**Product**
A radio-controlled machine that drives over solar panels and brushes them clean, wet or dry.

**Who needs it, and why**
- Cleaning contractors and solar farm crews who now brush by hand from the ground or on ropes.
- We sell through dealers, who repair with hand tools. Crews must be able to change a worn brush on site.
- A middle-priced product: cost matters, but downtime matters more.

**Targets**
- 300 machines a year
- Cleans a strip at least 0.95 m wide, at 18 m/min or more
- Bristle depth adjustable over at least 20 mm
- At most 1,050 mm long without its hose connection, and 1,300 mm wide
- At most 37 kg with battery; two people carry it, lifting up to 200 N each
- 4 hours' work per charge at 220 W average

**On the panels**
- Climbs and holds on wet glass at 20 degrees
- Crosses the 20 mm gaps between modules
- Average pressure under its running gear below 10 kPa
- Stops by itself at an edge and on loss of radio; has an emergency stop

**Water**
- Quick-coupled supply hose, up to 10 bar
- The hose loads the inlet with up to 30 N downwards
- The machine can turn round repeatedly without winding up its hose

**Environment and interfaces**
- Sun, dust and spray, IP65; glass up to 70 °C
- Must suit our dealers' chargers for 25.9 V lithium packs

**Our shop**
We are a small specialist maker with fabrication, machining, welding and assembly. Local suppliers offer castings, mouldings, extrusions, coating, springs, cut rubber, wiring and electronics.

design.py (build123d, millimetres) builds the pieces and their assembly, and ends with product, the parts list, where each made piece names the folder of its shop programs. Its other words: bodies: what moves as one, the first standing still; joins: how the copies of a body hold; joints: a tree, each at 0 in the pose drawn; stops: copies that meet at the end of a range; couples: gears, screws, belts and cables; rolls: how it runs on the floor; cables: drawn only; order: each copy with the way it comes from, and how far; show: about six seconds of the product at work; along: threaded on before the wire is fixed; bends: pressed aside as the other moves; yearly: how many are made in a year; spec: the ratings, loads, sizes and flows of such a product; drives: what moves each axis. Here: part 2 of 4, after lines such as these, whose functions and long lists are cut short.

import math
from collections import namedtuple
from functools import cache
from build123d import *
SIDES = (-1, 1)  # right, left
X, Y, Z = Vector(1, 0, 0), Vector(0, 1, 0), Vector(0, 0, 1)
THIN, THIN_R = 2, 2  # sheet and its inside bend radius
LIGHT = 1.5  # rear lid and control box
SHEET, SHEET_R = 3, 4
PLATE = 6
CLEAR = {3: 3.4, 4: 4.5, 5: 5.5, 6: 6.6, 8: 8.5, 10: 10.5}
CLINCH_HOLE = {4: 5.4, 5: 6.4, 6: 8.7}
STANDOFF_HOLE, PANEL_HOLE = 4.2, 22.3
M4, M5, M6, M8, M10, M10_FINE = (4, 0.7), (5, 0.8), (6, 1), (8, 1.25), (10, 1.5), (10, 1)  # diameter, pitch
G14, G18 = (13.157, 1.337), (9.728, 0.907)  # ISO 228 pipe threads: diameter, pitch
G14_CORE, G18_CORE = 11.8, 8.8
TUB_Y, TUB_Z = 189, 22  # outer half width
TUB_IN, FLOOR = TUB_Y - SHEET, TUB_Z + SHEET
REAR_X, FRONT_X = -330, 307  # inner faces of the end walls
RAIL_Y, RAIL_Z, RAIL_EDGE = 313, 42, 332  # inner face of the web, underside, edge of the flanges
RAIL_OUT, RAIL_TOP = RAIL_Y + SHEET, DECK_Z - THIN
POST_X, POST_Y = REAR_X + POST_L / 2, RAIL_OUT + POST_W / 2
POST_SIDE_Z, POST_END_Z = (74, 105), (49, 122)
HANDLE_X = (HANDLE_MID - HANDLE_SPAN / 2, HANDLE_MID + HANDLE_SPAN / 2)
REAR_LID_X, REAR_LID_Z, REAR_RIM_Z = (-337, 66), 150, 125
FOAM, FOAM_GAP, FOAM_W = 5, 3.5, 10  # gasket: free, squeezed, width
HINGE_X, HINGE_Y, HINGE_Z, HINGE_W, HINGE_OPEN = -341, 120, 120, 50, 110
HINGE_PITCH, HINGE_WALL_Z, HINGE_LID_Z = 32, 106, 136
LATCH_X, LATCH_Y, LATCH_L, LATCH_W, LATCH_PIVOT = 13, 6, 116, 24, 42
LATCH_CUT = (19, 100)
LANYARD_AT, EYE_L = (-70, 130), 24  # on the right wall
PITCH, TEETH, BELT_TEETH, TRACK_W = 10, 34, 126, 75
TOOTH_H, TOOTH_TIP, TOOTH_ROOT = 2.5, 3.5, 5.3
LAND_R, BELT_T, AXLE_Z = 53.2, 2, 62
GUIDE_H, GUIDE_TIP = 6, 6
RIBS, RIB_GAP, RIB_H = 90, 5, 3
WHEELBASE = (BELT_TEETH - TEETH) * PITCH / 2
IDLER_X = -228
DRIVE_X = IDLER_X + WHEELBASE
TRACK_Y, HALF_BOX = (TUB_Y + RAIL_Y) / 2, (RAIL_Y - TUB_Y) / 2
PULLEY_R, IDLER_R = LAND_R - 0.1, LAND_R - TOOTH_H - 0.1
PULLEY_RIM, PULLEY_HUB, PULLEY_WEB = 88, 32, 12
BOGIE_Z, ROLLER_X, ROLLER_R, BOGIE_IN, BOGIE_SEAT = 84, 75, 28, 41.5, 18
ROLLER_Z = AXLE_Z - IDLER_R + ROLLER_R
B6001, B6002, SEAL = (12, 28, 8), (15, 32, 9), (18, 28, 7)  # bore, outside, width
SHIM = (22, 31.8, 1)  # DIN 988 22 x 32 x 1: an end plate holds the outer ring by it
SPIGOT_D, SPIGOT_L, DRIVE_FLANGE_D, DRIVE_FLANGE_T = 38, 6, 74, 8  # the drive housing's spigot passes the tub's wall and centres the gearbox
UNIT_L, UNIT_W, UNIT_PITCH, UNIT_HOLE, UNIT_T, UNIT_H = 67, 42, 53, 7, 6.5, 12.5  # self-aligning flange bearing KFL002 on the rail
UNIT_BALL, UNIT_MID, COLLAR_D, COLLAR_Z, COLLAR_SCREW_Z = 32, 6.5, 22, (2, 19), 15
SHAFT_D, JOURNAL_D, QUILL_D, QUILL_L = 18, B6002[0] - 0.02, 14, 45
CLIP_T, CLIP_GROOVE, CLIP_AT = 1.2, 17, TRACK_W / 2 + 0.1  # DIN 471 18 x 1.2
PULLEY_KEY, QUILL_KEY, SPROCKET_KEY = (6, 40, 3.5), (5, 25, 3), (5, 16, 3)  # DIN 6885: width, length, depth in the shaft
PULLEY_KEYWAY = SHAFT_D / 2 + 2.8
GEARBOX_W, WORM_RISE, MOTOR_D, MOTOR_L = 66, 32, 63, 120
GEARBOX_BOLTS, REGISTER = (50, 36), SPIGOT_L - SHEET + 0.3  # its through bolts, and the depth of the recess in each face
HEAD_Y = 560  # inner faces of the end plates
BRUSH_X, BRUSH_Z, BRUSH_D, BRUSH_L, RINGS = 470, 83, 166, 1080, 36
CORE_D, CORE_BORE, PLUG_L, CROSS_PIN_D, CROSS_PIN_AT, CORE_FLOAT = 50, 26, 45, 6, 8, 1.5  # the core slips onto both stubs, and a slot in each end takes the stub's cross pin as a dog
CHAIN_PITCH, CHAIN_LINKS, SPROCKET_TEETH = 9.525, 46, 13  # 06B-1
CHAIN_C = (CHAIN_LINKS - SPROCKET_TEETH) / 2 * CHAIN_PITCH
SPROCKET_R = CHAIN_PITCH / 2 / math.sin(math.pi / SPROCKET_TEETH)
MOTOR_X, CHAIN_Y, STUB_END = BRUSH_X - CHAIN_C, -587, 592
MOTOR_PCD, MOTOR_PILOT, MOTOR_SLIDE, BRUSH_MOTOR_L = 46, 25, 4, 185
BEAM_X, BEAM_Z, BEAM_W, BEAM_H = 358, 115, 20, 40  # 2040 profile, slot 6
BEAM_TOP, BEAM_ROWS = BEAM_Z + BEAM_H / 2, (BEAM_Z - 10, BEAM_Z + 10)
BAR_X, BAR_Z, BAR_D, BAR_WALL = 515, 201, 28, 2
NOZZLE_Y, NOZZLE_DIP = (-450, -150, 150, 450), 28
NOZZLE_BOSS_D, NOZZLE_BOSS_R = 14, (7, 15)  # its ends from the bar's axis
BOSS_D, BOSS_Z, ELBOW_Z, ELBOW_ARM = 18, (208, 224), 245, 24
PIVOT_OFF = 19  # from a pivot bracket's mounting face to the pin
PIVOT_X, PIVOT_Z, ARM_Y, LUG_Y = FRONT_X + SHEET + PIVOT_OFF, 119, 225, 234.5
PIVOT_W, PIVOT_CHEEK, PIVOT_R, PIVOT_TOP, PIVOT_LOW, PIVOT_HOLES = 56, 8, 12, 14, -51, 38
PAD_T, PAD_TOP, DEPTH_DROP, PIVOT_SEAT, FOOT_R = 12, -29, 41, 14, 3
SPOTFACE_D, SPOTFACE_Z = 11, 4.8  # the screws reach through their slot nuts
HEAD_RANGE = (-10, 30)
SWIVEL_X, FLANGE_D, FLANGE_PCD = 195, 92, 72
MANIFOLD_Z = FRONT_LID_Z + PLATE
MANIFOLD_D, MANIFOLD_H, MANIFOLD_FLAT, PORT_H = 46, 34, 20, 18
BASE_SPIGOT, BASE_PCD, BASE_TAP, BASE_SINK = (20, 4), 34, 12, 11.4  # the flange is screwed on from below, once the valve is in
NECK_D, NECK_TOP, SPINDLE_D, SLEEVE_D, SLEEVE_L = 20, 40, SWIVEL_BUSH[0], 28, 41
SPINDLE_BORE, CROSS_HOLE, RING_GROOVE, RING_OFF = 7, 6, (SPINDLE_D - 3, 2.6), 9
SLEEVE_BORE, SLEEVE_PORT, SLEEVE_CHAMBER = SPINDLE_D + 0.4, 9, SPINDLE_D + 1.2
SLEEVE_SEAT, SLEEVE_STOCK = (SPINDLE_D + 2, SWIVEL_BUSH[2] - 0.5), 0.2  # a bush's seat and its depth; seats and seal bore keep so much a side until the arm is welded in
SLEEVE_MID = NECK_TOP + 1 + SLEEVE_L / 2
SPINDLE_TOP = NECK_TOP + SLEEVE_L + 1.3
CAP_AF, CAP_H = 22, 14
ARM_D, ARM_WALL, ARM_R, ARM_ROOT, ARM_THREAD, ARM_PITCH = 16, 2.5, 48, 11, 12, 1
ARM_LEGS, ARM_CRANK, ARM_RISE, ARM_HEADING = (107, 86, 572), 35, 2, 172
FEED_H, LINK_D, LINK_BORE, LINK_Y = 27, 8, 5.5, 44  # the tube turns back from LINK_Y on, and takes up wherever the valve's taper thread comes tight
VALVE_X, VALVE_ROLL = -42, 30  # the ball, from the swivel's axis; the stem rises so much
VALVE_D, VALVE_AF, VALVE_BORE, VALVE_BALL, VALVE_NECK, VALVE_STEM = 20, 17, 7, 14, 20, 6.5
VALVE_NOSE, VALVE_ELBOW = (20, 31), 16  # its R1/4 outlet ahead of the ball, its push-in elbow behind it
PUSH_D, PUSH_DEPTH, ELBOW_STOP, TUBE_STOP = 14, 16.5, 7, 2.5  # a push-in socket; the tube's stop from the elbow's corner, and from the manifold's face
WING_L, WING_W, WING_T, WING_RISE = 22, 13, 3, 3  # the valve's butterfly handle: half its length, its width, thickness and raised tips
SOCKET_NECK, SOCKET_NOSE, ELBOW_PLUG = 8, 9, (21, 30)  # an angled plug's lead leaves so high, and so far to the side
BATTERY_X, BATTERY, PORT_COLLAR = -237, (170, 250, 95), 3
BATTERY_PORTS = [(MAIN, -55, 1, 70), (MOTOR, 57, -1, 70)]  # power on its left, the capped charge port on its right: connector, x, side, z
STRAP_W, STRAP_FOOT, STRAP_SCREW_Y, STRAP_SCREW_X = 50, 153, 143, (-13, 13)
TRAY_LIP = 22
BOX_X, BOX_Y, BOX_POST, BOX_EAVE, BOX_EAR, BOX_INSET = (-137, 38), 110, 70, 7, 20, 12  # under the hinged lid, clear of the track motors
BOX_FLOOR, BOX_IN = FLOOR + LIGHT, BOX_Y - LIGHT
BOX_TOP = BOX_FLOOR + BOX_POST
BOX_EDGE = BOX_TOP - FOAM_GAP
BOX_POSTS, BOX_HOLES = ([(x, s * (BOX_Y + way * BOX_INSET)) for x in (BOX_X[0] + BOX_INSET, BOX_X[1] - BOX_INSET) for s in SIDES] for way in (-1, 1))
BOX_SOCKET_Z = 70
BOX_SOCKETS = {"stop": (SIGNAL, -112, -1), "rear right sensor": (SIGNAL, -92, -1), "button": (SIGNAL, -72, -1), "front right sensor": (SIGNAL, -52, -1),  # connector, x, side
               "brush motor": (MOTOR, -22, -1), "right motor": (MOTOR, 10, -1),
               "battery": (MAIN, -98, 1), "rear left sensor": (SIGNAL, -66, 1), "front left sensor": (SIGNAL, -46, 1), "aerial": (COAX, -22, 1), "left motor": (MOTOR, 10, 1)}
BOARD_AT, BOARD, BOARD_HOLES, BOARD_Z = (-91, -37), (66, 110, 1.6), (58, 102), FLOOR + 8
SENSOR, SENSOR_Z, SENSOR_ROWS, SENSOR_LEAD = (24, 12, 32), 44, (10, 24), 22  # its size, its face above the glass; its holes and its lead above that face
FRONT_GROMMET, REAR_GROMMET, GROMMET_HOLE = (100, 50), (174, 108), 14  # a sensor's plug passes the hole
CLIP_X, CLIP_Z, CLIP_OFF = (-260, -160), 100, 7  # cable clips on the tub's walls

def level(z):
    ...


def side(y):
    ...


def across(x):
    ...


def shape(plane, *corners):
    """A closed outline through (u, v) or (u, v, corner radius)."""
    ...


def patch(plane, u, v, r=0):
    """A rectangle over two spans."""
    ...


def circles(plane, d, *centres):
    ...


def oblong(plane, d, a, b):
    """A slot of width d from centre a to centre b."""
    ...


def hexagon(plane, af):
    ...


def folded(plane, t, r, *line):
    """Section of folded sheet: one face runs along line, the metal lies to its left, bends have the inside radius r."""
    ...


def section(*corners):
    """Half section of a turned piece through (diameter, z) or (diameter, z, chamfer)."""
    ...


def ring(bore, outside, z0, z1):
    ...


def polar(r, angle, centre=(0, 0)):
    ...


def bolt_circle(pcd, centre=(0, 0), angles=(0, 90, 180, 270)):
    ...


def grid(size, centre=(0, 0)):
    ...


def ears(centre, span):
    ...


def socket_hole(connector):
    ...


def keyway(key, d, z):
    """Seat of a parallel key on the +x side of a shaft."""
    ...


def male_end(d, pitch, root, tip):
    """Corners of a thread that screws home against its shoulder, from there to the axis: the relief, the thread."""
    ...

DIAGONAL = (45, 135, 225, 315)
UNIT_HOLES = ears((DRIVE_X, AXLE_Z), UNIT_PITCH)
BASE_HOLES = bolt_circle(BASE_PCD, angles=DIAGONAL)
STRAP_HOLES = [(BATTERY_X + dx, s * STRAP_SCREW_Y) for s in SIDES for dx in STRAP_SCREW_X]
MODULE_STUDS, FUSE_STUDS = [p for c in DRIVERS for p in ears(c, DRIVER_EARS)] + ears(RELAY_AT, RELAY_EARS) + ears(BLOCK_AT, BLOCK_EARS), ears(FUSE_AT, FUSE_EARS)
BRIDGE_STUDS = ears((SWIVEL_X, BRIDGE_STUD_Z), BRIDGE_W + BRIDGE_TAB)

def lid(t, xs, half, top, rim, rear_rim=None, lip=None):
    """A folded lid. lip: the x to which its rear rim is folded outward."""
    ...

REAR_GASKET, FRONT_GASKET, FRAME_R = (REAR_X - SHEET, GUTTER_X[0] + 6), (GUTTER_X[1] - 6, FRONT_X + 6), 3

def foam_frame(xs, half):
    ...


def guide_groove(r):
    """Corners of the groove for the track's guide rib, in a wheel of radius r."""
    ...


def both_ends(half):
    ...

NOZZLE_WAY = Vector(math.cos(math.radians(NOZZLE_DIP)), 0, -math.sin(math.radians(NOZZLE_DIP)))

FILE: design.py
def cheek_corners():
    """A pivot bracket's cheek in (up, out). Its flat nose meets the other bracket's foot when the head is fully raised."""
    gap, lift = PIVOT_OFF - PLATE, math.radians(HEAD_RANGE[1])
    nose = [(2, PIVOT_OFF + PIVOT_R), *[(u, PIVOT_OFF + (gap - u * math.sin(lift)) / math.cos(lift)) for u in (8, PIVOT_R)]]
    return [(-PIVOT_R, PLATE), (-PIVOT_R, PIVOT_OFF + PIVOT_R, PIVOT_R - 1), *nose, (PIVOT_R, PLATE)]


PIVOT_FOOT_HOLES = [(z - PIVOT_Z, s * PIVOT_HOLES / 2) for z in BEAM_ROWS for s in SIDES]


@cache
def make_pivot_bracket():  # mounting face on z = 0, x up; two on the chassis, two on the head
    half = (-PIVOT_W / 2, PIVOT_W / 2)
    with BuildPart() as bracket:
        extrude(patch(Plane.XY, (PIVOT_LOW, PIVOT_TOP), half, FOOT_R), PAD_T, Z)
        extrude(patch(level(PLATE), (PAD_TOP, PIVOT_TOP), half), PAD_T, Z, mode=Mode.SUBTRACT)
        extrude(shape(side(-PIVOT_CHEEK / 2), *cheek_corners()), PIVOT_CHEEK, Y)
        extrude(circles(Plane.XZ, PIVOT_SEAT, (0, PIVOT_OFF)), PIVOT_CHEEK, both=True, mode=Mode.SUBTRACT)
        extrude(circles(Plane.XY, CLEAR[5], *PIVOT_FOOT_HOLES), PLATE, Z, mode=Mode.SUBTRACT)
        extrude(circles(level(SPOTFACE_Z), SPOTFACE_D, *PIVOT_FOOT_HOLES), PLATE - SPOTFACE_Z, Z, mode=Mode.SUBTRACT)
        extrude(circles(Plane.XY, 8, (-DEPTH_DROP, 0)), PAD_T, Z, mode=Mode.SUBTRACT)  # M8 depth screw
    return bracket.part


# ---------------------------------------------------------------- hose swivel

@cache
def flange_blank():
    with BuildPart() as flange:
        extrude(circles(Plane.XY, FLANGE_D), PLATE, Z)
        Hole((BASE_SPIGOT[0] + 0.2) / 2)
        with PolarLocations(FLANGE_PCD / 2, 4, DIAGONAL[0]):
            Hole(CLEAR[6] / 2)
    return flange.part


@cache
def make_swivel_flange():
    with BuildPart() as flange:
        add(flange_blank())
        with Locations(Plane.XY.rotated((180, 0, 0))), Locations(*BASE_HOLES):
            CounterSinkHole(CLEAR[5] / 2, BASE_SINK / 2, counter_sink_angle=90)
    return flange.part


PORT_TAP, PORT_ROOM, CAP_TAP = 10.5, 13, 12  # depths
FEED_FACE, FEED_TAP = MANIFOLD_D / 2, (9, 11)  # the G1/8 port for the valve's tube; depths of thread and core
FEED_PORT = Plane((0, FEED_FACE, FEED_H), x_dir=X, z_dir=Y)


def drilled(plane, d, depth):
    """Half section of a hole from that plane, down to the drill's point."""
    return shape(Plane(plane.origin, x_dir=plane.x_dir, z_dir=-plane.y_dir), (0, 1), (d / 2, 1), (d / 2, -depth), (0, -depth - 0.3 * d))


@cache
def make_swivel_spindle():  # manifold and spindle in one
    d, (root, width), (spigot, deep) = SPINDLE_D - 0.05, RING_GROOVE, BASE_SPIGOT
    grooves = [[(d, z - width / 2), (root, z - width / 2), (root, z + width / 2), (d, z + width / 2)] for z in (SLEEVE_MID - RING_OFF, SLEEVE_MID + RING_OFF)]
    waist = [(d, SLEEVE_MID - 5), (root, SLEEVE_MID - 3.5), (root, SLEEVE_MID + 3.5), (d, SLEEVE_MID + 5)]
    with BuildPart() as spindle:
        revolve(section((0, -deep), (spigot, -deep, 0.5), (spigot, 0), (MANIFOLD_D, 0), (MANIFOLD_D, MANIFOLD_H, 1), (NECK_D, MANIFOLD_H), (NECK_D, NECK_TOP, 0.2), (d, NECK_TOP),
                        *grooves[0], *waist, *grooves[1], (d, SPINDLE_TOP, 0.7), (10, SPINDLE_TOP), (10, SPINDLE_TOP - CAP_TAP), (9, SPINDLE_TOP - CAP_TAP), (9, SPINDLE_TOP - CAP_TAP - 2), (SPINDLE_BORE, SPINDLE_TOP - CAP_TAP - 2.36),
                        (SPINDLE_BORE, FEED_H), (0, FEED_H - 1.3)), Axis.Z)
        for s in SIDES:  # G1/4 for the valve behind and for the hose in front
            extrude(patch(across(s * MANIFOLD_FLAT), (-MANIFOLD_D, MANIFOLD_D), (0, MANIFOLD_H)), MANIFOLD_D, s * X, mode=Mode.SUBTRACT)
            extrude(circles(across(s * MANIFOLD_FLAT), G14[0], (0, PORT_H)), PORT_TAP, -s * X, mode=Mode.SUBTRACT)
            extrude(circles(across(s * MANIFOLD_FLAT), G14_CORE, (0, PORT_H)), PORT_ROOM, -s * X, mode=Mode.SUBTRACT)
        extrude(circles(across(0), SPINDLE_BORE, (0, PORT_H)), MANIFOLD_D, both=True, mode=Mode.SUBTRACT)
        extrude(circles(across(0), CROSS_HOLE, (0, SLEEVE_MID)), SPINDLE_D, -X, mode=Mode.SUBTRACT)
        extrude(circles(FEED_PORT.offset(1), G18[0]), FEED_TAP[0] + 1, -Y, mode=Mode.SUBTRACT)  # G1/8 for the valve's tube
        for core, depth in ((G18_CORE, FEED_TAP[1]), (CROSS_HOLE, FEED_FACE)):
            revolve(drilled(FEED_PORT, core, depth), Axis(FEED_PORT.origin, Y), mode=Mode.SUBTRACT)
        extrude(circles(Plane.XY, M5[0], *BASE_HOLES), BASE_TAP, Z, mode=Mode.SUBTRACT)  # M5
        extrude(circles(Plane.XY, M5[0] - M5[1], *BASE_HOLES), BASE_TAP + 2, Z, mode=Mode.SUBTRACT)
    return spindle.part


@cache
def sleeve_blank():  # as it goes to the welder
    half, bore, seat = SLEEVE_L / 2, SLEEVE_BORE - 2 * SLEEVE_STOCK, SLEEVE_SEAT[0] - 2 * SLEEVE_STOCK
    floor, lead_in = half - SLEEVE_SEAT[1], (seat - bore) / 2 / math.tan(math.radians(30))
    chamber = [(bore, 7.5), (SLEEVE_CHAMBER, 5.5)]  # it keeps the port's edge off the upper O-ring as it passes
    with BuildPart() as sleeve:
        revolve(both_ends([(SLEEVE_D, half, 1), (seat, half, SLEEVE_STOCK + 0.3), (seat, floor), (bore, floor - lead_in), *chamber][::-1]), Axis.Z)
        extrude(circles(across(ARM_ROOT), ARM_D), SLEEVE_D, X, mode=Mode.SUBTRACT)
        extrude(circles(across(0), SLEEVE_PORT), SLEEVE_D, X, mode=Mode.SUBTRACT)
    return sleeve.part


@cache
def make_swivel_sleeve():  # origin in its middle; the arm leaves along +x; bored to size after welding
    with BuildPart() as sleeve:
        add(sleeve_blank())
        Hole(SLEEVE_BORE / 2)
        for s in SIDES:
            extrude(circles(level(s * SLEEVE_L / 2), SLEEVE_SEAT[0]), SLEEVE_SEAT[1], -s * Z, mode=Mode.SUBTRACT)
    return sleeve.part


@cache
def make_swivel_cap():
    with BuildPart() as cap:
        extrude(hexagon(Plane.XY, CAP_AF), CAP_H, Z)
        revolve(section((0, CAP_H), (CAP_AF - 2, CAP_H), (CAP_AF + 4, CAP_H - 2), (CAP_AF + 4, 0), (10, 0), (10, -0.1), (0, -0.1)), Axis.Z, mode=Mode.INTERSECT)
        revolve(section((0, 0), *male_end(*M10_FINE, 0, -11)), Axis.Z)
    return cap.part


def arm_corners():
    points = [(ARM_ROOT, 0)]
    for length, angle in zip(ARM_LEGS, (0, ARM_CRANK, ARM_RISE)):
        points.append(polar(length, angle, points[-1]))
    return points


@cache
def make_hose_arm():
    with BuildPart() as arm:
        with BuildLine(Plane.XZ) as path:
            FilletPolyline(*arm_corners(), radius=ARM_R)
        with BuildSketch(across(ARM_ROOT)):
            Circle(ARM_D / 2)
            Circle(ARM_D / 2 - ARM_WALL, mode=Mode.SUBTRACT)
        sweep(path=path.wire())
    return arm.part


# ---------------------------------------------------------------- battery mount and control box

BATTERY_Z = FLOOR + THIN
BATTERY_TOP = BATTERY_Z + BATTERY[2]
STRAP_PAD, PAD_X, PAD_Y = FOAM_GAP, (-20, 20), (-100, 100)


@cache
def make_battery_tray():
    x0, x1 = (BATTERY_X + s * (BATTERY[0] / 2 + THIN + 0.5) for s in SIDES)
    with BuildPart() as tray:
        extrude(folded(side(-BATTERY[1] / 2), THIN, THIN_R, (x0, FLOOR + TRAY_LIP), (x0, FLOOR), (x1, FLOOR), (x1, FLOOR + TRAY_LIP)), BATTERY[1], Y)
        extrude(patch(level(FLOOR), (BATTERY_X - STRAP_W / 2, BATTERY_X + STRAP_W / 2), (-STRAP_FOOT, STRAP_FOOT), 4), THIN, Z)
        for s in SIDES:
            extrude(patch(level(FLOOR), (BATTERY_X + s * 15, BATTERY_X + s * 66), (-100, 100), 10), THIN, Z, mode=Mode.SUBTRACT)
        extrude(circles(level(FLOOR), CLEAR[5], *STRAP_HOLES), THIN, Z, mode=Mode.SUBTRACT)
    return tray.part


@cache
def make_battery_strap():
    leg, top = BATTERY[1] / 2 + 1, BATTERY_TOP + STRAP_PAD
    with BuildPart() as strap:
        extrude(folded(across(BATTERY_X - STRAP_W / 2), THIN, THIN_R, (-STRAP_FOOT, BATTERY_Z), (-leg, BATTERY_Z), (-leg, top), (leg, top), (leg, BATTERY_Z), (STRAP_FOOT, BATTERY_Z)), STRAP_W, X)
        extrude(circles(level(BATTERY_Z), CLEAR[5], *STRAP_HOLES), THIN, Z, mode=Mode.SUBTRACT)
    return strap.part


@cache
def make_battery_pad():
    with BuildPart() as pad:
        extrude(patch(Plane.XY, PAD_X, PAD_Y, FRAME_R), FOAM, -Z)
    return pad.part


@cache
def make_control_box():  # floor, front and rear; the floor runs out at both sides for its screws
    x0, x1 = BOX_X
    flat = (x0 + LIGHT + THIN_R + 1, x1 - LIGHT - THIN_R - 1)
    with BuildPart() as box:
        extrude(folded(side(-BOX_Y), LIGHT, THIN_R, (x0, BOX_EDGE), (x0, FLOOR), (x1, FLOOR), (x1, BOX_EDGE)), 2 * BOX_Y, Y)
        extrude(patch(level(FLOOR), flat, (-BOX_Y - BOX_EAR, BOX_Y + BOX_EAR), 5), LIGHT, Z)
        for d, places in ((CLEAR[5], BOX_HOLES), (M4[0], MODULE_STUDS + BOX_POSTS), (STANDOFF_HOLE, grid(BOARD_HOLES, BOARD_AT))):
            extrude(circles(level(FLOOR), d, *places), LIGHT, Z, mode=Mode.SUBTRACT)
    return box.part


def box_side(s):
    """A side of the control box on y = 0 to 1.5, with the holes of its sockets."""
    x0, x1 = BOX_X[0] + LIGHT, BOX_X[1] - LIGHT
    with BuildPart() as wall:
        extrude(shape(Plane.XZ, (x0, BOX_EDGE), (x0, BOX_FLOOR, THIN_R), (x1, BOX_FLOOR, THIN_R), (x1, BOX_EDGE)), LIGHT, Y)
        for connector, x, hand in BOX_SOCKETS.values():
            if hand == s:
                extrude(circles(Plane.XZ, socket_hole(connector), (x, BOX_SOCKET_Z)), LIGHT, Y, mode=Mode.SUBTRACT)
    return wall.part


@cache
def make_box_right():
    return box_side(-1)


@cache
def make_box_left():
    return box_side(1)


BOX_SEAL_OUT = BOX_EAVE - LIGHT - THIN_R
BOX_GASKET, BOX_GASKET_Y = (BOX_X[0] - BOX_SEAL_OUT, BOX_X[1] + BOX_SEAL_OUT), BOX_Y + BOX_SEAL_OUT


@cache
def make_box_lid():
    with BuildPart() as cover:
        add(lid(LIGHT, (BOX_X[0] - BOX_EAVE, BOX_X[1] + BOX_EAVE), BOX_Y + BOX_EAVE, BOX_TOP + LIGHT, BOX_TOP - 10))
        extrude(circles(level(BOX_TOP), CLEAR[4], *BOX_POSTS), LIGHT, Z, mode=Mode.SUBTRACT)
    return cover.part


@cache
def make_box_gasket():
    return foam_frame(BOX_GASKET, BOX_GASKET_Y)


@cache
def make_controller_board():
    with BuildPart() as board:
        extrude(patch(Plane.XY, (-BOARD[0] / 2, BOARD[0] / 2), (-BOARD[1] / 2, BOARD[1] / 2)), BOARD[2], Z)
        with GridLocations(*BOARD_HOLES, 2, 2):
            Hole(3.2 / 2)
    return board.part


# ---------------------------------------------------------------- standard parts

HEADS = {"ISO4762": {4: (7, 4, 3), 5: (8.5, 5, 4), 6: (10, 6, 5)}, "ISO7380": {4: (7.6, 2.2, 2.5), 5: (9.5, 2.75, 3), 6: (10.5, 3.3, 4)}, "ISO7045": {3: (5.6, 2.4, 1.5)}}


@cache
def make_screw(kind, d, length):
    head, high, key = HEADS[kind][d]
    crown = [(head, high, d / 10)] if kind == "ISO4762" else [(head, 0.15 * high), (0.9 * head, 0.45 * high), (0.7 * head, 0.8 * high), (0.45 * head, high)]
    with BuildPart() as screw:
        revolve(section((0, -length), (d, -length, d / 10), (d, 0), (head, 0), *crown, (0, high)), Axis.Z)
        extrude(hexagon(level(high), key), 0.55 * high, -Z, mode=Mode.SUBTRACT)
    return screw.part


@cache
def make_sunk_screw(d, length):
    head = 2.24 * d
    with BuildPart() as screw:
        revolve(section((0, -length), (d, -length, d / 10), (d, (d - head) / 2), (head, 0), (0, 0)), Axis.Z)
        extrude(hexagon(Plane.XY, 0.6 * d), 0.4 * d, -Z, mode=Mode.SUBTRACT)
    return screw.part


@cache
def make_bolt(d, length):
    af, high = {5: (8, 3.5), 6: (10, 4), 8: (13, 5.3)}[d]
    with BuildPart() as bolt:
        extrude(hexagon(Plane.XY, af), high, Z)
        revolve(section((0, -length), (d, -length, 0.6), (d, 0), (0, 0)), Axis.Z)
    return bolt.part


@cache
def make_nut(d, af, high, collar=0):
    bevel = min(0.075 * af, high / 4)
    with BuildPart() as nut:
        extrude(hexagon(Plane.XY, af), high, Z)
        revolve(section((0, 0), (1.16 * af, 0, bevel), (1.16 * af, high, bevel), (0, high)), Axis.Z, mode=Mode.INTERSECT)
        if collar:
            revolve(section((0, high), (0.94 * af, high), (0.8 * af, collar), (0, collar)), Axis.Z)
        Hole(d / 2)
    return nut.part


def make_lock_nut(d):
    return make_nut(d, *{4: (7, 3.2, 5), 5: (8, 4.7, 6.2), 6: (10, 5.2, 7), 8: (13, 6.8, 9.2), 10: (16, 8.4, 11.4)}[d])


@cache
def make_ring(bore, outside, high):
    """Washers, bearing rings, studs and pins."""
    with BuildPart() as part:
        revolve(ring(bore, outside, 0, high), Axis.Z)
    return part.part


@cache
def make_clinch_nut(d):
    body, high = {4: (7.9, 2), 5: (8.7, 2), 6: (11, 4)}[d]
    with BuildPart() as nut:
        revolve(section((d, -0.9), (CLINCH_HOLE[d], -0.9), (CLINCH_HOLE[d], 0), (body, 0), (body, high), (d, high)), Axis.Z)
    return nut.part


@cache
def make_set_screw():
    with BuildPart() as screw:
        revolve(section((0, -5), (5, -5, 0.6), (5, 0), (0, 0)), Axis.Z)
        extrude(hexagon(Plane.XY, 2.5), 2, -Z, mode=Mode.SUBTRACT)
    return screw.part


@cache
def make_key(key):  # on z = 0, along x
    width, length, _ = key
    with BuildPart() as bar:
        extrude(oblong(Plane.XY, width, ((width - length) / 2, 0), ((length - width) / 2, 0)), width, Z)
    return bar.part


@cache
def make_circlip():
    inner = CLIP_GROOVE / 2
    with BuildPart() as clip:
        with BuildSketch():
            with Locations((0, 0.5)):
                Circle(inner + 1.9)
            with Locations((0, -inner - 0.9)):
                RectangleRounded(11.6, 4, 1)
            Circle(inner, mode=Mode.SUBTRACT)
            Rectangle(3.6, 2 * inner, align=(Align.CENTER, Align.MAX), mode=Mode.SUBTRACT)
        extrude(amount=CLIP_T)
    return clip.part


@cache
def make_shaft_seal():
    bore, outside, width = SEAL[0], SEAL[1] + 0.2, SEAL[2]  # with its press allowance, ISO 6194
    with BuildPart() as seal:
        revolve(section((outside, 0), (outside, width), (bore + 1.5, width), (bore - 0.3, 2), (bore + 2, 1), (bore + 3, width - 1.5), (outside - 3, width - 1.5), (outside - 3, 0)), Axis.Z)
    return seal.part


@cache
def make_bush(shaft, flange, length):  # flange on z = 0 to 1, sleeve toward -z
    bore, outside = shaft + 0.11, shaft + 2.06  # as sold; pressed in, its bore closes to 0.04 over the nominal size, 0.09 over the shaft
    with BuildPart() as bush:
        revolve(section((bore, 1), (flange, 1), (flange, 0), (outside, 0), (outside, 1 - length, 0.3), (bore, 1 - length)), Axis.Z)
    return bush.part


@cache
def make_o_ring(bore, cord):
    with BuildPart() as o_ring:
        Torus((bore + cord) / 2, cord / 2)
    return o_ring.part


@cache
def make_slot_nut():  # its shoulders on z = 0, the slot along x
    with BuildPart() as nut:
        extrude(shape(across(-5), (-5.2, 0), (-5.2, -1.5), (-2.7, -4), (2.7, -4), (5.2, -1.5), (5.2, 0), (2.9, 0), (2.9, 1), (-2.9, 1), (-2.9, 0)), 10, X)
        Hole(2.5)
    return nut.part


PIN_L, PIN_HOLE_AT = 28, 22


@cache
def make_clevis_pin():
    with BuildPart() as pin:
        revolve(section((0, -4), (20, -4, 1.6), (20, 0), (11.95, 0), (11.95, PIN_L, 1.5), (0, PIN_L)), Axis.Z)
        extrude(circles(Plane.YZ, 3.2, (0, PIN_HOLE_AT)), 12, both=True, mode=Mode.SUBTRACT)
    return pin.part


@cache
def make_r_clip():  # straight leg along x through the pin
    wire, grip, loop, bend, y = 2.5, 7.3, 6, 5, 8
    x = math.sqrt((grip + bend) ** 2 - y ** 2)
    back = -x - math.sqrt((bend + loop) ** 2 - (y - loop) ** 2)
    f, g = loop / (loop + bend), grip / (grip + bend)
    with BuildPart() as clip:
        with BuildLine() as path:
            Line((17, 0), (back, 0))
            a = TangentArc((back, 0), (back + f * (-x - back), loop + f * (y - loop)), tangent=(-1, 0))
            b = TangentArc(a @ 1, (-g * x, g * y), tangent=a % 1)
            c = TangentArc(b @ 1, (g * x, g * y), tangent=b % 1)
            TangentArc(c @ 1, (x + 0.77 * bend, y - 0.64 * bend), tangent=c % 1)
        sweep(circles(across(17), wire), path.wire())
    return clip.part


# ---------------------------------------------------------------- bought units

def round_track(s, r, pitch_r):
    """The point (x, z) that lies s along the track, from the top of the idler, at r from the wheels' axes."""
    wrap = math.pi * pitch_r
    s %= 2 * (WHEELBASE + wrap)
    if s < WHEELBASE:
        return IDLER_X + s, AXLE_Z + r
    if s < WHEELBASE + wrap:
        return polar(r, 90 - 180 * (s - WHEELBASE) / wrap, (DRIVE_X, AXLE_Z))
    if s < 2 * WHEELBASE + wrap:
        return DRIVE_X - (s - WHEELBASE - wrap), AXLE_Z - r
    return polar(r, 270 - 180 * (s - 2 * WHEELBASE - wrap) / wrap, (IDLER_X, AXLE_Z))


def track_loop(y, r):
    return oblong(side(y), 2 * r, (IDLER_X, AXLE_Z), (DRIVE_X, AXLE_Z))


@cache
def make_track_belt():
    tooth = [(-TOOTH_ROOT / 2, LAND_R), (-TOOTH_TIP / 2, LAND_R - TOOTH_H), (TOOTH_TIP / 2, LAND_R - TOOTH_H), (TOOTH_ROOT / 2, LAND_R)]
    inside = [round_track((k + 0.5) * PITCH + u, r, TEETH * PITCH / 2 / math.pi) for k in range(BELT_TEETH) for u, r in tooth]
    with BuildPart() as rib:
        extrude(track_loop(-GUIDE_TIP / 2, LAND_R + 1), GUIDE_TIP, Y)
        extrude(track_loop(-GUIDE_TIP / 2, LAND_R - GUIDE_H), GUIDE_TIP, Y, mode=Mode.SUBTRACT)
    with BuildPart() as belt:
        extrude(track_loop(-TRACK_W / 2, LAND_R + BELT_T), TRACK_W, Y)
        extrude(shape(side(-TRACK_W / 2), *inside), TRACK_W, Y, mode=Mode.SUBTRACT)
        add(rib.part)
    return belt.part


@cache
def make_track_tread():
    step = 2 * (WHEELBASE + math.pi * AXLE_Z) / RIBS
    gap = [(-RIB_GAP / 2, AXLE_Z), (1 - RIB_GAP / 2, AXLE_Z - RIB_H), (RIB_GAP / 2 - 1, AXLE_Z - RIB_H), (RIB_GAP / 2, AXLE_Z)]
    with BuildPart() as tread:
        extrude(shape(side(-TRACK_W / 2), *[round_track(k * step + u, r, AXLE_Z) for k in range(RIBS) for u, r in gap]), TRACK_W, Y)
        extrude(track_loop(-TRACK_W / 2, LAND_R + BELT_T), TRACK_W, Y, mode=Mode.SUBTRACT)
    return tread.part


@cache
def make_drive_pulley():  # T10, hobbed, with the groove for the track's guide rib
    half, web, depth, root, tip = TRACK_W / 2, PULLEY_WEB / 2, TOOTH_H + 0.2, TOOTH_ROOT / 2 + 0.3, TOOTH_TIP / 2 + 0.2
    gap = [(PULLEY_R, -root), (PULLEY_R - depth, -tip), (PULLEY_R - depth, tip), (PULLEY_R, root)]
    with BuildPart() as pulley:
        extrude(shape(level(-half), *[polar(r, k * 360 / TEETH + math.degrees(u / r)) for k in range(TEETH) for r, u in gap]), TRACK_W, Z)
        for s in SIDES:
            revolve(ring(PULLEY_HUB, PULLEY_RIM, s * web, s * half), Axis.Z, mode=Mode.SUBTRACT)
        revolve(section(*guide_groove(PULLEY_R)), Axis.Z, mode=Mode.SUBTRACT)
        revolve(section((0, -half), (SHAFT_D + 1, -half), (SHAFT_D, 0.5 - half), (SHAFT_D, half - 0.5), (SHAFT_D + 1, half), (0, half)), Axis.Z, mode=Mode.SUBTRACT)
        extrude(patch(level(-half), (0, PULLEY_KEYWAY), (-PULLEY_KEY[0] / 2, PULLEY_KEY[0] / 2)), TRACK_W, Z, mode=Mode.SUBTRACT)
    return pulley.part


@cache
def make_rail_bearing_housing():  # its back on z = 0, its bolts along x
    with BuildPart() as housing:
        with BuildSketch():
            Circle(UNIT_W / 2)
            with Locations(*ears((0, 0), UNIT_PITCH)):
                Circle((UNIT_L - UNIT_PITCH) / 2)
            make_hull()
        extrude(amount=UNIT_T)
        revolve(section((0, UNIT_T), (UNIT_W - 3, UNIT_T), (UNIT_W - 5, UNIT_H, 1), (0, UNIT_H)), Axis.Z)
        extrude(circles(Plane.XY, UNIT_HOLE, *ears((0, 0), UNIT_PITCH)), UNIT_T, Z, mode=Mode.SUBTRACT)
        with Locations((0, 0, UNIT_MID)):
            Sphere(UNIT_BALL / 2 + 0.02, mode=Mode.SUBTRACT)  # the insert swivels 2 degrees in this seat
    return housing.part


@cache
def make_rail_bearing_outer():
    with BuildPart() as outer:
        with Locations((0, 0, UNIT_MID)):
            Sphere(UNIT_BALL / 2)
        revolve(ring(COLLAR_D + 0.1, UNIT_W, COLLAR_Z[0], 2 * UNIT_MID - COLLAR_Z[0]), Axis.Z, mode=Mode.INTERSECT)
    return outer.part


@cache
def make_rail_bearing_inner():  # its long end is a collar with a set screw on +y
    with BuildPart() as inner:
        revolve(section((B6002[0], COLLAR_Z[0], 0.3), (COLLAR_D, COLLAR_Z[0]), (COLLAR_D, COLLAR_Z[1], 0.5), (B6002[0], COLLAR_Z[1], 0.3)), Axis.Z)
        extrude(circles(Plane.XZ, M5[0], (0, COLLAR_SCREW_Z)), COLLAR_D, Y, mode=Mode.SUBTRACT)
    return inner.part


MOTOR_TAIL, WORM_WHEEL, QUILL_HALF = -34 - MOTOR_L, (48, 14), GEARBOX_W / 2 - REGISTER - 0.5

@cache
def make_track_motor():  # origin in the middle of the hollow output; both faces have a register
    half = GEARBOX_W / 2
    with BuildPart() as motor:
        extrude(patch(side(-half), (-34, 34), (-32, WORM_RISE + 20), 10), GEARBOX_W, Y)
        extrude(circles(across(-34), MOTOR_D - 8, (0, WORM_RISE)), 14, X)
        extrude(circles(across(-34), MOTOR_D, (0, WORM_RISE)), MOTOR_L, -X)
        chamfer(motor.edges().group_by(Axis.X)[0], 4)
        extrude(circles(Plane.XZ, 22.2), half, both=True, mode=Mode.SUBTRACT)
        extrude(circles(Plane.XZ, WORM_WHEEL[0] + 0.2), WORM_WHEEL[1] / 2 + 0.05, both=True, mode=Mode.SUBTRACT)
        extrude(circles(Plane.XZ, CLEAR[5], *grid(GEARBOX_BOLTS)), half, both=True, mode=Mode.SUBTRACT)
        for s in SIDES:
            extrude(circles(side(s * half), SPIGOT_D), REGISTER, -s * Y, mode=Mode.SUBTRACT)
    return motor.part


@cache
def make_track_quill():  # the worm wheel on its hollow shaft
    with BuildPart() as quill:
        revolve(ring(QUILL_D, 22, -QUILL_HALF, QUILL_HALF), Axis.Z)
        revolve(ring(22, WORM_WHEEL[0], -WORM_WHEEL[1] / 2, WORM_WHEEL[1] / 2), Axis.Z)
        extrude(patch(Plane.XY, (0, QUILL_D / 2 + 2.3), (-QUILL_KEY[0] / 2, QUILL_KEY[0] / 2)), QUILL_HALF, both=True, mode=Mode.SUBTRACT)
    return quill.part


@cache
def make_brush_motor():  # mounting face on z = 0, body toward -z
    with BuildPart() as motor:
        revolve(section((15.2, 3), (MOTOR_PILOT, 3, 0.5), (MOTOR_PILOT, 0), (58, 0, 1), (58, -62), (54, -62), (54, -66), (58, -66), (58, -BRUSH_MOTOR_L, 4), (0, -BRUSH_MOTOR_L), (0, -30), (15.2, -30)), Axis.Z)
        extrude(circles(Plane.XY, 5, *bolt_circle(MOTOR_PCD, angles=DIAGONAL)), 12, -Z, mode=Mode.SUBTRACT)
    return motor.part


@cache
def make_brush_motor_shaft():
    with BuildPart() as shaft:
        revolve(section((0, -29.9), (14.97, -29.9), (14.97, STUB_END - HEAD_Y, 1), (0, STUB_END - HEAD_Y)), Axis.Z)
        extrude(keyway(SPROCKET_KEY, B6002[0], STUB_END - HEAD_Y - 12), B6002[0], X, mode=Mode.SUBTRACT)
    return shaft.part


SPROCKET_HUB, SET_SCREW_AT = 29, -11


@cache
def make_sprocket():  # teeth about z = 0, hub toward -z, a tooth gap and the keyway on +x
    with BuildPart() as sprocket:
        revolve(section((15, 2.6), (36, 2.6), (43, 1.4), (43, -1.4), (36, -2.6), (SPROCKET_HUB, -2.6), (SPROCKET_HUB, -19.4), (15, -19.4)), Axis.Z)
        with BuildSketch(level(-2.6)):
            with PolarLocations(SPROCKET_R, SPROCKET_TEETH):
                Circle(3.25)
                Polygon((-1, -3), (3, -4.8), (3, 4.8), (-1, 3), align=None)
        extrude(amount=5.2, mode=Mode.SUBTRACT)
        extrude(patch(Plane.XY, (0, 9.8), (-2.5, 2.5)), 20, both=True, mode=Mode.SUBTRACT)
        extrude(circles(Plane.YZ, 5, (0, SET_SCREW_AT)), SPROCKET_HUB, X, mode=Mode.SUBTRACT)
    return sprocket.part


@cache
def make_chain():  # round sprockets at the origin and at x = CHAIN_C
    run, wrap = CHAIN_C / CHAIN_PITCH, SPROCKET_TEETH / 2
    half = [(s * CHAIN_PITCH, SPROCKET_R) if s < run else polar(SPROCKET_R, 90 - 180 * (s - run) / wrap, (CHAIN_C, 0)) for s in range(CHAIN_LINKS // 2)]
    pins = half + [(CHAIN_C - x, -y) for x, y in half]
    with BuildPart() as chain:
        for s in SIDES:  # the link plates
            extrude(oblong(level(s * 2.86), 2 * SPROCKET_R + 8, (0, 0), (CHAIN_C, 0)), 2.5, s * Z)
        extrude(oblong(Plane.XY, 2 * SPROCKET_R - 8.2, (0, 0), (CHAIN_C, 0)), 7, both=True, mode=Mode.SUBTRACT)
        extrude(circles(Plane.XY, 6.35, *pins), 2.86, both=True)
        extrude(circles(Plane.XY, 3.28, *pins), 6.75, both=True)
    return chain.part


@cache
def make_brush():
    half, step = BRUSH_L / 2, BRUSH_L / RINGS
    tufts = [(d, -half + k * step + u) for k in range(RINGS) for d, u in ((BRUSH_D - 7, 0), (BRUSH_D, 5), (BRUSH_D, step - 5))]
    slot, floor = CROSS_PIN_D / 2 + 0.1, half - CROSS_PIN_AT - CROSS_PIN_D / 2 - CORE_FLOAT
    with BuildPart() as brush:
        revolve(section((CORE_BORE, -half, 0.5), *tufts, (BRUSH_D - 7, half), (CORE_BORE, half, 0.5)), Axis.Z)
        for s in SIDES:  # the dog's slot across the core, with a flared mouth
            flank = [(slot + 1.5, s * half), (slot, s * (half - 2.5)), (slot, s * floor, slot - 0.1)]
            extrude(shape(Plane.YZ, *flank, *[(-c[0], *c[1:]) for c in flank[::-1]]), CORE_D / 2 + 1, both=True, mode=Mode.SUBTRACT)
    return brush.part


@cache
def make_nozzle():  # seat on z = 0, spraying along +z, the fan spread along y
    with BuildPart() as nozzle:
        extrude(hexagon(Plane.XY, 12), 7, Z)
        revolve(section((0, -6), (G18[0], -6), (G18[0], 7), (9, 7), (9, 14, 1.5), (0, 14)), Axis.Z)
        revolve(section((0, -6), (5, -6), (5, 9), (1.6, 11), (1.6, 14), (0, 14)), Axis.Z, mode=Mode.SUBTRACT)
        extrude(shape(Plane.XZ, (0, 11.5), (1.5, 14), (-1.5, 14)), 6, both=True, mode=Mode.SUBTRACT)
    return nozzle.part


@cache
def make_flush_plug():
    with BuildPart() as plug:
        revolve(ring(0, G14[0], -10, 0), Axis.Z)
        extrude(hexagon(Plane.XY, 7), 5, -Z, mode=Mode.SUBTRACT)
    return plug.part


ELBOW_H, ELBOW_R = ELBOW_Z - BOSS_Z[1], 8


@cache
def make_elbow():  # male end down from z = 0, female end toward -x
    with BuildPart() as elbow:
        with BuildLine(Plane.XZ) as path:
            FilletPolyline((0, 0), (0, ELBOW_H), (-ELBOW_ARM, ELBOW_H), radius=ELBOW_R)
        sweep(circles(Plane.XY, 15), path.wire())
        revolve(section((0, -9), (G14[0], -9), (G14[0], 0), (22, 0, 0.5), (22, 3, 1), (0, 3)), Axis.Z)
        extrude(hexagon(level(3), 17), 5, Z)
        extrude(hexagon(Plane((-ELBOW_ARM, 0, ELBOW_H), x_dir=Z, z_dir=X), 17), 12, X)
        sweep(circles(Plane.XY, 8), path.wire(), mode=Mode.SUBTRACT)
        extrude(circles(Plane.XY, 8), 9, -Z, mode=Mode.SUBTRACT)
        extrude(circles(across(-ELBOW_ARM), G14[0], (0, ELBOW_H)), 9, X, mode=Mode.SUBTRACT)
    return elbow.part


FITTING_H, HOSE_D = 19, 12


@cache
def make_hose_fitting():  # seat on z = 0
    with BuildPart() as fitting:
        extrude(hexagon(Plane.XY, 18), 12, Z)
        revolve(section((0, -7), (G14[0], -7), (G14[0], 0), (17.5, 0), (17.5, FITTING_H, 0.5), (0, FITTING_H)), Axis.Z)
        revolve(section((0, -7), (8, -7), (8, 3), (HOSE_D, 3), (HOSE_D, 14), (14, 14), (14, FITTING_H), (0, FITTING_H)), Axis.Z, mode=Mode.SUBTRACT)
    return fitting.part


@cache
def make_fitting_collar():
    with BuildPart() as collar:
        revolve(section((HOSE_D, 14), (14, 14), (14, FITTING_H + 1), (20, FITTING_H + 1), (20, FITTING_H + 3.5, 0.7), (HOSE_D, FITTING_H + 3.5)), Axis.Z)
    return collar.part


@cache
def make_inlet_coupling():  # the arm's end lies on z = 0
    with BuildPart() as coupling:
        revolve(section((ARM_D, -10), (25, -10, 1), (25, 0, 1), (20, 0), (20, 6), (25, 6, 1), (25, 22, 1), (22, 22), (22, 27), (25, 27, 1), (25, 38, 2), (20, 38), (20, 42, 1),
                        (12.2, 42), (12.2, 16), (8, 14), (8, 0), (ARM_D, 0)), Axis.Z)
        extrude(hexagon(level(-9), 23), 8, Z)
        extrude(circles(level(-10), ARM_D), 10, Z, mode=Mode.SUBTRACT)
    return coupling.part


ELBOW_WAY = Y.rotate(Axis.X, VALVE_ROLL)  # the valve's elbow swivels, and is set level


def push_in(plane, stop):
    """Half section of the room in a push-in socket along that plane's z: the passage, then the tube's seat, whose seal and collet grip it."""
    end, grip = stop + PUSH_DEPTH, LINK_D - 0.08
    corners = [(0, 0), (CROSS_HOLE, 0), (CROSS_HOLE, stop), (grip, stop), (grip, end - 0.5), (grip + 1, end), (0, end)]
    return shape(Plane(plane.origin, x_dir=plane.x_dir, z_dir=-plane.y_dir), *[(d / 2, z) for d, z in corners])


@cache
def make_valve_body():  # two-way ball valve along x; origin on the ball, the stem toward -y
    (root, tip), corner = VALVE_NOSE, Plane((-VALVE_ELBOW, 0, 0), x_dir=X, z_dir=ELBOW_WAY)
    with BuildPart() as valve:
        extrude(circles(across(0), VALVE_D), VALVE_D / 2, both=True)
        chamfer(valve.edges().filter_by(GeomType.CIRCLE), 1.5)
        extrude(hexagon(across(VALVE_D / 2), VALVE_AF), root - VALVE_D / 2, X)
        extrude(circles(across(root), G14[0]), tip - root, X)
        extrude(circles(Plane.XZ, 14), VALVE_NECK, -Y)
        extrude(circles(across(0), PUSH_D + 2), VALVE_ELBOW + PUSH_D / 2 + 1, -X)
        fillet(valve.edges().group_by(Axis.X)[0], 5)
        extrude(circles(corner, PUSH_D), ELBOW_STOP + PUSH_DEPTH, ELBOW_WAY)
        extrude(circles(across(tip), VALVE_BORE), tip + VALVE_ELBOW + VALVE_BORE / 2, -X, mode=Mode.SUBTRACT)
        revolve(push_in(corner, ELBOW_STOP), Axis(corner.origin, ELBOW_WAY), mode=Mode.SUBTRACT)
        extrude(circles(Plane.XZ, VALVE_STEM + 0.04), VALVE_NECK, -Y, mode=Mode.SUBTRACT)
        Sphere(VALVE_BALL / 2 + 0.02, mode=Mode.SUBTRACT)
    return valve.part


LEVER_SEAT, WING_SEAT = VALVE_NECK + 0.5, VALVE_NECK + 1.5  # undersides of the stem's collar and of the handle


def lever_edge(width):
    """One edge of a lever of that width: u runs along the lever, v out along the stem."""
    return Plane((-width / 2, 0, 0), x_dir=Z, z_dir=X)


@cache
def make_valve_lever():  # ball, stem, collar and nut
    with BuildPart() as lever:
        Sphere(VALVE_BALL / 2, rotation=(90, 0, 0))
        extrude(circles(Plane.XZ, VALVE_STEM), WING_SEAT + 8, -Y)
        extrude(circles(side(-LEVER_SEAT), WING_W), WING_SEAT - LEVER_SEAT, -Y)
        extrude(hexagon(side(-WING_SEAT - WING_T), 10), 4, -Y)
        extrude(circles(Plane.XY, VALVE_BORE), VALVE_BALL, both=True, mode=Mode.SUBTRACT)  # the port lies along the handle
    return lever.part


@cache
def make_valve_grip():  # the butterfly handle, between the stem's collar and nut
    tip = WING_SEAT + WING_RISE
    with BuildPart() as grip:
        extrude(folded(lever_edge(WING_W), WING_T, THIN_R, (-WING_L, tip), (-10, WING_SEAT), (10, WING_SEAT), (WING_L, tip)), WING_W, X)
        for end in (0, -1):
            fillet(grip.faces().sort_by(Axis.Z)[end].edges().sort_by(SortBy.LENGTH)[:2], 5)
        extrude(circles(Plane.XZ, VALVE_STEM), WING_SEAT + 8, -Y, mode=Mode.SUBTRACT)
    return grip.part


@cache
def make_tube_fitting():
    with BuildPart() as fitting:
        revolve(section((0, -7), (G18[0], -7, 0.5), (G18[0], 1), (PUSH_D - 0.5, 1), (PUSH_D - 0.5, TUBE_STOP + PUSH_DEPTH, 1), (0, TUBE_STOP + PUSH_DEPTH)), Axis.Z)
        extrude(hexagon(level(1), PUSH_D), 7, Z)
        extrude(circles(Plane.XY, CROSS_HOLE), 7, -Z, mode=Mode.SUBTRACT)
        revolve(push_in(Plane.XY, TUBE_STOP), Axis.Z, mode=Mode.SUBTRACT)
    return fitting.part


LINK_ENDS = [Vector(VALVE_X - VALVE_ELBOW, ELBOW_STOP, PORT_H), Vector(0, FEED_FACE + TUBE_STOP, FEED_H)]


@cache
def make_valve_hose():  # as it lies, about the swivel's axis
    a, b = (Vector(end.X, LINK_Y, end.Z) for end in LINK_ENDS)
    with BuildPart() as hose:
        with BuildLine() as path:
            Line(LINK_ENDS[0], a)
            TangentArc(a, b, tangent=Y)
            Line(b, LINK_ENDS[1])
        with BuildSketch(Plane(LINK_ENDS[0], z_dir=Y)):
            Circle(LINK_D / 2)
            Circle(LINK_BORE / 2, mode=Mode.SUBTRACT)
        sweep(path=path.wire())
    return hose.part


LATCH_DEEP, LATCH_SCREWS = 13, (-36, 10)


@cache
def make_latch_housing():  # on the lid's face, along y
    w, length = LATCH_CUT
    with BuildPart() as housing:
        extrude(oblong(Plane.XY, LATCH_W, (0, (LATCH_W - LATCH_L) / 2), (0, (LATCH_L - LATCH_W) / 2)), 4, Z)
        fillet(housing.edges().group_by(Axis.Z)[-1], 2)
        extrude(oblong(Plane.XY, w - 0.4, (0, (w - length) / 2), (0, (length - w) / 2)), LATCH_DEEP, -Z)
        extrude(patch(level(4), (-8, 8), (-22, LATCH_PIVOT - LATCH_Y - 9), 2), 7, -Z, mode=Mode.SUBTRACT)  # the lever's bed
        extrude(oblong(level(4), 15, (0, -44), (0, -33)), 1.5, Z)  # release button
        extrude(circles(level(4), 10.1, (0, LATCH_PIVOT - LATCH_Y)), 4 + LATCH_DEEP, -Z, mode=Mode.SUBTRACT)
        extrude(circles(level(-LATCH_DEEP), 4, *[(0, y) for y in LATCH_SCREWS]), 8, Z, mode=Mode.SUBTRACT)
    return housing.part


@cache
def make_latch_clamp():
    with BuildPart() as clamp:
        extrude(folded(side(-44), 1.5, 1, (-12, -LIGHT), (-12, -LATCH_DEEP - 1.5), (12, -LATCH_DEEP - 1.5), (12, -LIGHT)), 62, Y)
        extrude(circles(level(-LATCH_DEEP), CLEAR[4], *[(0, y) for y in LATCH_SCREWS]), 2, -Z, mode=Mode.SUBTRACT)
    return clamp.part


CAM_TOP, CAM_T = RAIL_TOP - REAR_LID_Z - 0.1, 4


@cache
def make_latch_lever():
    with BuildPart() as lever:
        revolve(section((0, CAM_TOP), (10, CAM_TOP), (10, 4), (15, 4), (15, 9, 1), (0, 9)), Axis.Z)
        extrude(patch(Plane((4, 0, 5), x_dir=(-math.cos(math.radians(32)), 0, math.sin(math.radians(32))), z_dir=(math.sin(math.radians(32)), 0, math.cos(math.radians(32)))), (0, 64), (-7.5, 7.5), 3), 4)
        extrude(patch(level(CAM_TOP), (-3, 3), (-3, 3)), CAM_T, -Z)
        extrude(circles(level(CAM_TOP - CAM_T), 4), 10, Z, mode=Mode.SUBTRACT)
    return lever.part


@cache
def make_latch_cam():
    with BuildPart() as cam:
        extrude(oblong(level(CAM_TOP), 16, (0, 0), (0, -46)), CAM_T, -Z)
        extrude(patch(level(CAM_TOP), (-3, 3), (-3, 3)), CAM_T, -Z, mode=Mode.SUBTRACT)
    return cam.part


@cache
def make_lanyard_eye():  # lying on z = 0, its barrel toward -x
    with BuildPart() as eye:
        extrude(circles(Plane.XY, 11), THIN, Z)
        extrude(patch(Plane.XY, (-10, 0), (-2, 2)), THIN, Z)
        extrude(circles(across(-9), 4.5, (0, 2.3)), EYE_L - 9, -X)
        Hole(5.3 / 2)
    return eye.part


WALL_LEAF, LID_LEAF = REAR_X - SHEET - HINGE_X, REAR_LID_X[0] - HINGE_X  # from the hinge pin to each leaf's back


@cache
def make_hinge_leaf():  # origin on the pin
    half = HINGE_W / 2
    with BuildPart() as leaf:
        extrude(patch(across(WALL_LEAF), (-half, half), (-22, -1), 2), 2, -X)
        for s in SIDES:
            extrude(circles(side(s * half), 7.6), 14, -s * Y)
            extrude(shape(side(s * half), (0, 0), (0, -3.8), (WALL_LEAF - 1, -8), (WALL_LEAF - 1, -3)), 14, -s * Y)
        extrude(circles(Plane.XZ, 4), half, both=True)
        extrude(circles(across(WALL_LEAF), CLEAR[4], *[(s * HINGE_PITCH / 2, HINGE_WALL_Z - HINGE_Z) for s in SIDES]), 2, -X, mode=Mode.SUBTRACT)
    return leaf.part


@cache
def make_hinge_flap():  # its toe meets the leaf when the lid is open
    half, toe = HINGE_W / 2, [Vector(p).rotate(Axis.Z, -HINGE_OPEN) for p in ((0, 0), (-2, -3), (2, -10), (WALL_LEAF - 2, -10), (WALL_LEAF - 2, -7), (3, 0))]
    with BuildPart() as flap:
        extrude(patch(across(LID_LEAF), (-half, half), (6, 23), 2), 2, -X)
        extrude(circles(Plane.XZ, 7.6), 10.9, both=True)
        extrude(patch(Plane.XZ, (LID_LEAF - 3, LID_LEAF - 0.3), (0, 8)), 10.9, both=True)
        extrude(shape(Plane.XZ, *[(p.X, p.Y) for p in toe]), 6, both=True)
        extrude(circles(Plane.XZ, 4.05), half, both=True, mode=Mode.SUBTRACT)
        extrude(circles(across(LID_LEAF), CLEAR[4], *[(s * HINGE_PITCH / 2, HINGE_LID_Z - HINGE_Z) for s in SIDES]), 2, -X, mode=Mode.SUBTRACT)
    return flap.part


BUTTON_BACK, STOP_BACK = 32, 48


@cache
def make_power_button():  # panel face on z = 0; its back is potted round its lead
    with BuildPart() as button:
        revolve(section((0, -BUTTON_BACK), (8, -BUTTON_BACK), (18, 5 - BUTTON_BACK), (18, -18), (22, -18), (22, 0), (28, 0), (28, 1), (24, 2.5), (19, 2.5), (19, 1.2), (16, 1.2), (16, 2.8, 0.5), (0, 2.8)), Axis.Z)
    return button.part


@cache
def make_stop_button():  # its contacts lie in a sealed can with a moulded lead
    with BuildPart() as button:
        revolve(section((0, -STOP_BACK), (8, -STOP_BACK), (21, 6 - STOP_BACK), (21, -13), (22, -13), (22, 0), (29.5, 0), (29.5, 11, 1), (16, 11), (16, 20), (30, 20), (30, 34, 4), (0, 35)), Axis.Z)
    return button.part


def socket_nose(connector, z):
    """Half section of the threaded nose that a plug goes on."""
    d = connector.coupling[0]
    return section((0.7 * d, z), (d, z), (d, z + SOCKET_NOSE, 0.4), (0.7 * d, z + SOCKET_NOSE))


@cache
def make_socket(connector):  # its flange and seal bear on a wall's inside, on z = 0; its back is potted round its leads
    d = connector.panel[0]
    with BuildPart() as socket:
        revolve(section((0, -connector.back), (d - 2, -connector.back, 1), (d - 2, -3), (d + 5, -3), (d + 5, 0), (d, 0), (d, SOCKET_NECK), (0, SOCKET_NECK)), Axis.Z)
        revolve(socket_nose(connector, SOCKET_NECK), Axis.Z)
    return socket.part


@cache
def make_plug(connector, high):  # the root of the socket's nose on z = 0; a short one is a cap
    d, body = connector.coupling[0], 0.75 * connector.ring
    with BuildPart() as plug:
        revolve(section((d, 1), (connector.ring, 1), (connector.ring, 13, 0.5), (body, 13), (body, high, 1), (0, high), (0, SOCKET_NOSE), (d, SOCKET_NOSE)), Axis.Z)
    return plug.part


@cache
def make_elbow_plug(connector):  # its lead leaves along +y
    arm = 0.6 * connector.ring - 1
    with BuildPart() as plug:
        add(make_plug(connector, ELBOW_PLUG[0] + arm / 2 + 1.5))
        extrude(circles(Plane.XZ, arm, (0, ELBOW_PLUG[0])), ELBOW_PLUG[1], Y)
    return plug.part


@cache
def make_edge_sensor():  # its face on z = 0, looking down; its lead leaves along -x
    with BuildPart() as sensor:
        Box(*SENSOR, align=(Align.CENTER, Align.CENTER, Align.MIN))
        fillet(sensor.edges().filter_by(Axis.Y), 2)
        extrude(circles(Plane.XY, 9), 0.5, Z, mode=Mode.SUBTRACT)
        extrude(circles(Plane.XZ, 4.3, *[(0, row) for row in SENSOR_ROWS]), SENSOR[1], both=True, mode=Mode.SUBTRACT)
    return sensor.part


@cache
def make_grommet():  # the wall's outer face on z = 0; it is slit, and goes round a lead that has its plug
    lip = GROMMET_HOLE + 3
    with BuildPart() as grommet:
        revolve(section((4.2, 2), (lip, 2, 1), (lip, 0), (GROMMET_HOLE, 0), (GROMMET_HOLE, -SHEET), (lip, -SHEET), (GROMMET_HOLE - 1, -SHEET - 2.5), (4.2, -SHEET - 2.5)), Axis.Z)
    return grommet.part


AERIAL_KNEE, AERIAL_WHIP, AERIAL_RISE = 25, 90, 23


@cache
def make_aerial():
    way = Vector(-math.cos(math.radians(AERIAL_RISE)), 0, math.sin(math.radians(AERIAL_RISE)))
    with BuildPart() as aerial:
        revolve(section((0, -12), (6.35, -12), (6.35, 0), (13, 0), (13, 3), (9.5, 5), (8.5, AERIAL_KNEE + 4, 2), (0, AERIAL_KNEE + 4)), Axis.Z)
        loft([circles(Plane(AERIAL_KNEE * Z + way * at, z_dir=way), d).face() for at, d in ((0, 7.5), (AERIAL_WHIP, 5.5))])
    return aerial.part


@cache
def make_cable_clip():  # on z = 0, the cables along x
    with BuildPart() as clip:
        extrude(patch(Plane.XY, (-10, 10), (-10, 10), 2), 2, Z)
        extrude(circles(Plane.YZ, 13, (0, CLIP_OFF)), 4, both=True)
        extrude(circles(Plane.YZ, 9.8, (0, CLIP_OFF)), 4, both=True, mode=Mode.SUBTRACT)
    return clip.part


@cache
def make_board_standoff():
    with BuildPart() as standoff:
        extrude(circles(Plane.XY, STANDOFF_HOLE), BOARD_Z - FLOOR, Z)
        extrude(circles(level(BOARD_Z - FLOOR), 3), 5.5, -Z, mode=Mode.SUBTRACT)
    return standoff.part


@cache
def make_battery():
    with BuildPart() as battery:
        Box(*BATTERY, align=(Align.CENTER, Align.CENTER, Align.MIN))
        fillet(battery.edges(), 4)
        for connector, x, s, z in BATTERY_PORTS:
            extrude(circles(side(s * BATTERY[1] / 2), connector.coupling[0], (x, z)), PORT_COLLAR + SOCKET_NOSE, s * Y)
    return battery.part


DRIVER, RELAY, BLOCK, FUSE, RECEIVER = (50, 42, 16), (30, 30, 26), (60, 34, 24), (44, 26, 20), (44, 22, 10)


@cache
def make_module(size, span=0):  # a potted module with two ears, its terminals on top
    with BuildPart() as module:
        extrude(patch(Plane.XY, (-size[0] / 2, size[0] / 2), (-size[1] / 2, size[1] / 2), 2), size[2], Z)
        if span:
            extrude(oblong(Plane.XY, 10, (-span / 2, 0), (span / 2, 0)), 2, Z)
            extrude(circles(Plane.XY, CLEAR[4], *ears((0, 0), span)), 2, Z, mode=Mode.SUBTRACT)
    return module.part


@cache
def make_box_post():
    with BuildPart() as post:
        extrude(hexagon(Plane.XY, 7), BOX_POST, Z)
        extrude(circles(Plane.XY, 4), 10, Z, mode=Mode.SUBTRACT)
        extrude(circles(level(BOX_POST), 4), 10, -Z, mode=Mode.SUBTRACT)
    return post.part


# ---------------------------------------------------------------- places

def at(x, y, z, axis=Z, ref=None):
    """A piece's origin at (x, y, z), its z along axis and its x along ref."""
    return Location(Plane((x, y, z), x_dir=ref or (Z if abs(axis.X) > 0.5 else X), z_dir=axis))


def axle(s, x, z, out=0, way=1):
    """On a cross axis of the track on side s, so far outboard of the track's middle; z points outboard, or inboard."""
    return at(x, s * (TRACK_Y + out), z, s * way * Y)


def up(z):
    return Pos(0, 0, z)


ROLLERS = [(s, e * ROLLER_X, ROLLER_Z) for s in SIDES for e in SIDES]
WHEELS = [(s, IDLER_X, AXLE_Z) for s in SIDES] + ROLLERS
WHEEL_BEARINGS = [axle(*w, e * TRACK_W / 2, -e) for w in WHEELS for e in SIDES]
DRIVE_HOUSINGS = [at(DRIVE_X, s * TUB_Y, AXLE_Z, s * Y) for s in SIDES]
RAIL_UNITS = [at(DRIVE_X, s * RAIL_Y, AXLE_Z, -s * Y, s * X) for s in SIDES]
UNIT_SCREWS = [at(x, s * RAIL_OUT, z, s * Y) for s in SIDES for x, z in UNIT_HOLES]
BRUSH_HOUSINGS = [at(BRUSH_X, s * HEAD_Y, BRUSH_Z, -s * Y, X + Z) for s in SIDES]
SHAFT_BEARINGS = [p * up(-SPIGOT_L) for p in DRIVE_HOUSINGS] + [p * up(SHIM[2]) for p in BRUSH_HOUSINGS]
POST_NUTS = [at(POST_X, s * RAIL_Y, z, -s * Y) for s in SIDES for z in POST_SIDE_Z]
IDLER_ENDS = [axle(s, IDLER_X, AXLE_Z, e * (HALF_BOX + SHEET), e) for s in SIDES for e in (1, -1)]
BOGIE_ENDS = [axle(s, 0, BOGIE_Z, e * (HALF_BOX + SHEET), e) for s in SIDES for e in (1, -1)]
HANDLE_LEGS = [(x, s * POST_Y) for s in SIDES for x in HANDLE_X]
QUILL_OUT = TUB_IN - GEARBOX_W / 2 - TRACK_Y
HINGES = [at(HINGE_X, s * HINGE_Y, HINGE_Z) for s in SIDES]
LATCH, LATCH_AXIS = at(LATCH_X, LATCH_Y, REAR_LID_Z), at(LATCH_X, LATCH_PIVOT, REAR_LID_Z)
PLATE_OUT, BEAM_BACK = HEAD_Y + PLATE, BEAM_X - BEAM_W / 2
SPROCKETS = [at(MOTOR_X, CHAIN_Y, BRUSH_Z, -Y, Z), at(BRUSH_X, CHAIN_Y, BRUSH_Z, -Y, -Z)]
DEPTH_Z, DEPTH_TIP = PIVOT_Z - DEPTH_DROP, FRONT_X + SHEET + PAD_T
PINS = [at(PIVOT_X, s * (ARM_Y - PIVOT_CHEEK / 2), PIVOT_Z, s * Y, Z) for s in SIDES]
SWIVEL, PORT_Z = at(SWIVEL_X, 0, MANIFOLD_Z), MANIFOLD_Z + PORT_H
ARM = SWIVEL * up(SLEEVE_MID) * Rot(0, 0, ARM_HEADING)
INLET = ARM * at(arm_corners()[-1][0], 0, arm_corners()[-1][1], Vector(polar(1, ARM_RISE)[0], 0, polar(1, ARM_RISE)[1]), Y)
VALVE = at(SWIVEL_X + VALVE_X, 0, PORT_Z) * Rot(-VALVE_ROLL, 0, 0)
FITTINGS = [at(SWIVEL_X + MANIFOLD_FLAT, 0, PORT_Z, X), at(BAR_X - ELBOW_ARM, 0, ELBOW_Z, -X)]
NOZZLE_AXES = [at(BAR_X, y, BAR_Z, NOZZLE_WAY, Y.cross(NOZZLE_WAY)) for y in NOZZLE_Y]
NOZZLES = [p * up(NOZZLE_BOSS_R[1]) for p in NOZZLE_AXES]
WALL_STUDS = [at(x, s * TUB_Y, z, -s * Y) for s in SIDES for x, z in BRIDGE_STUDS]
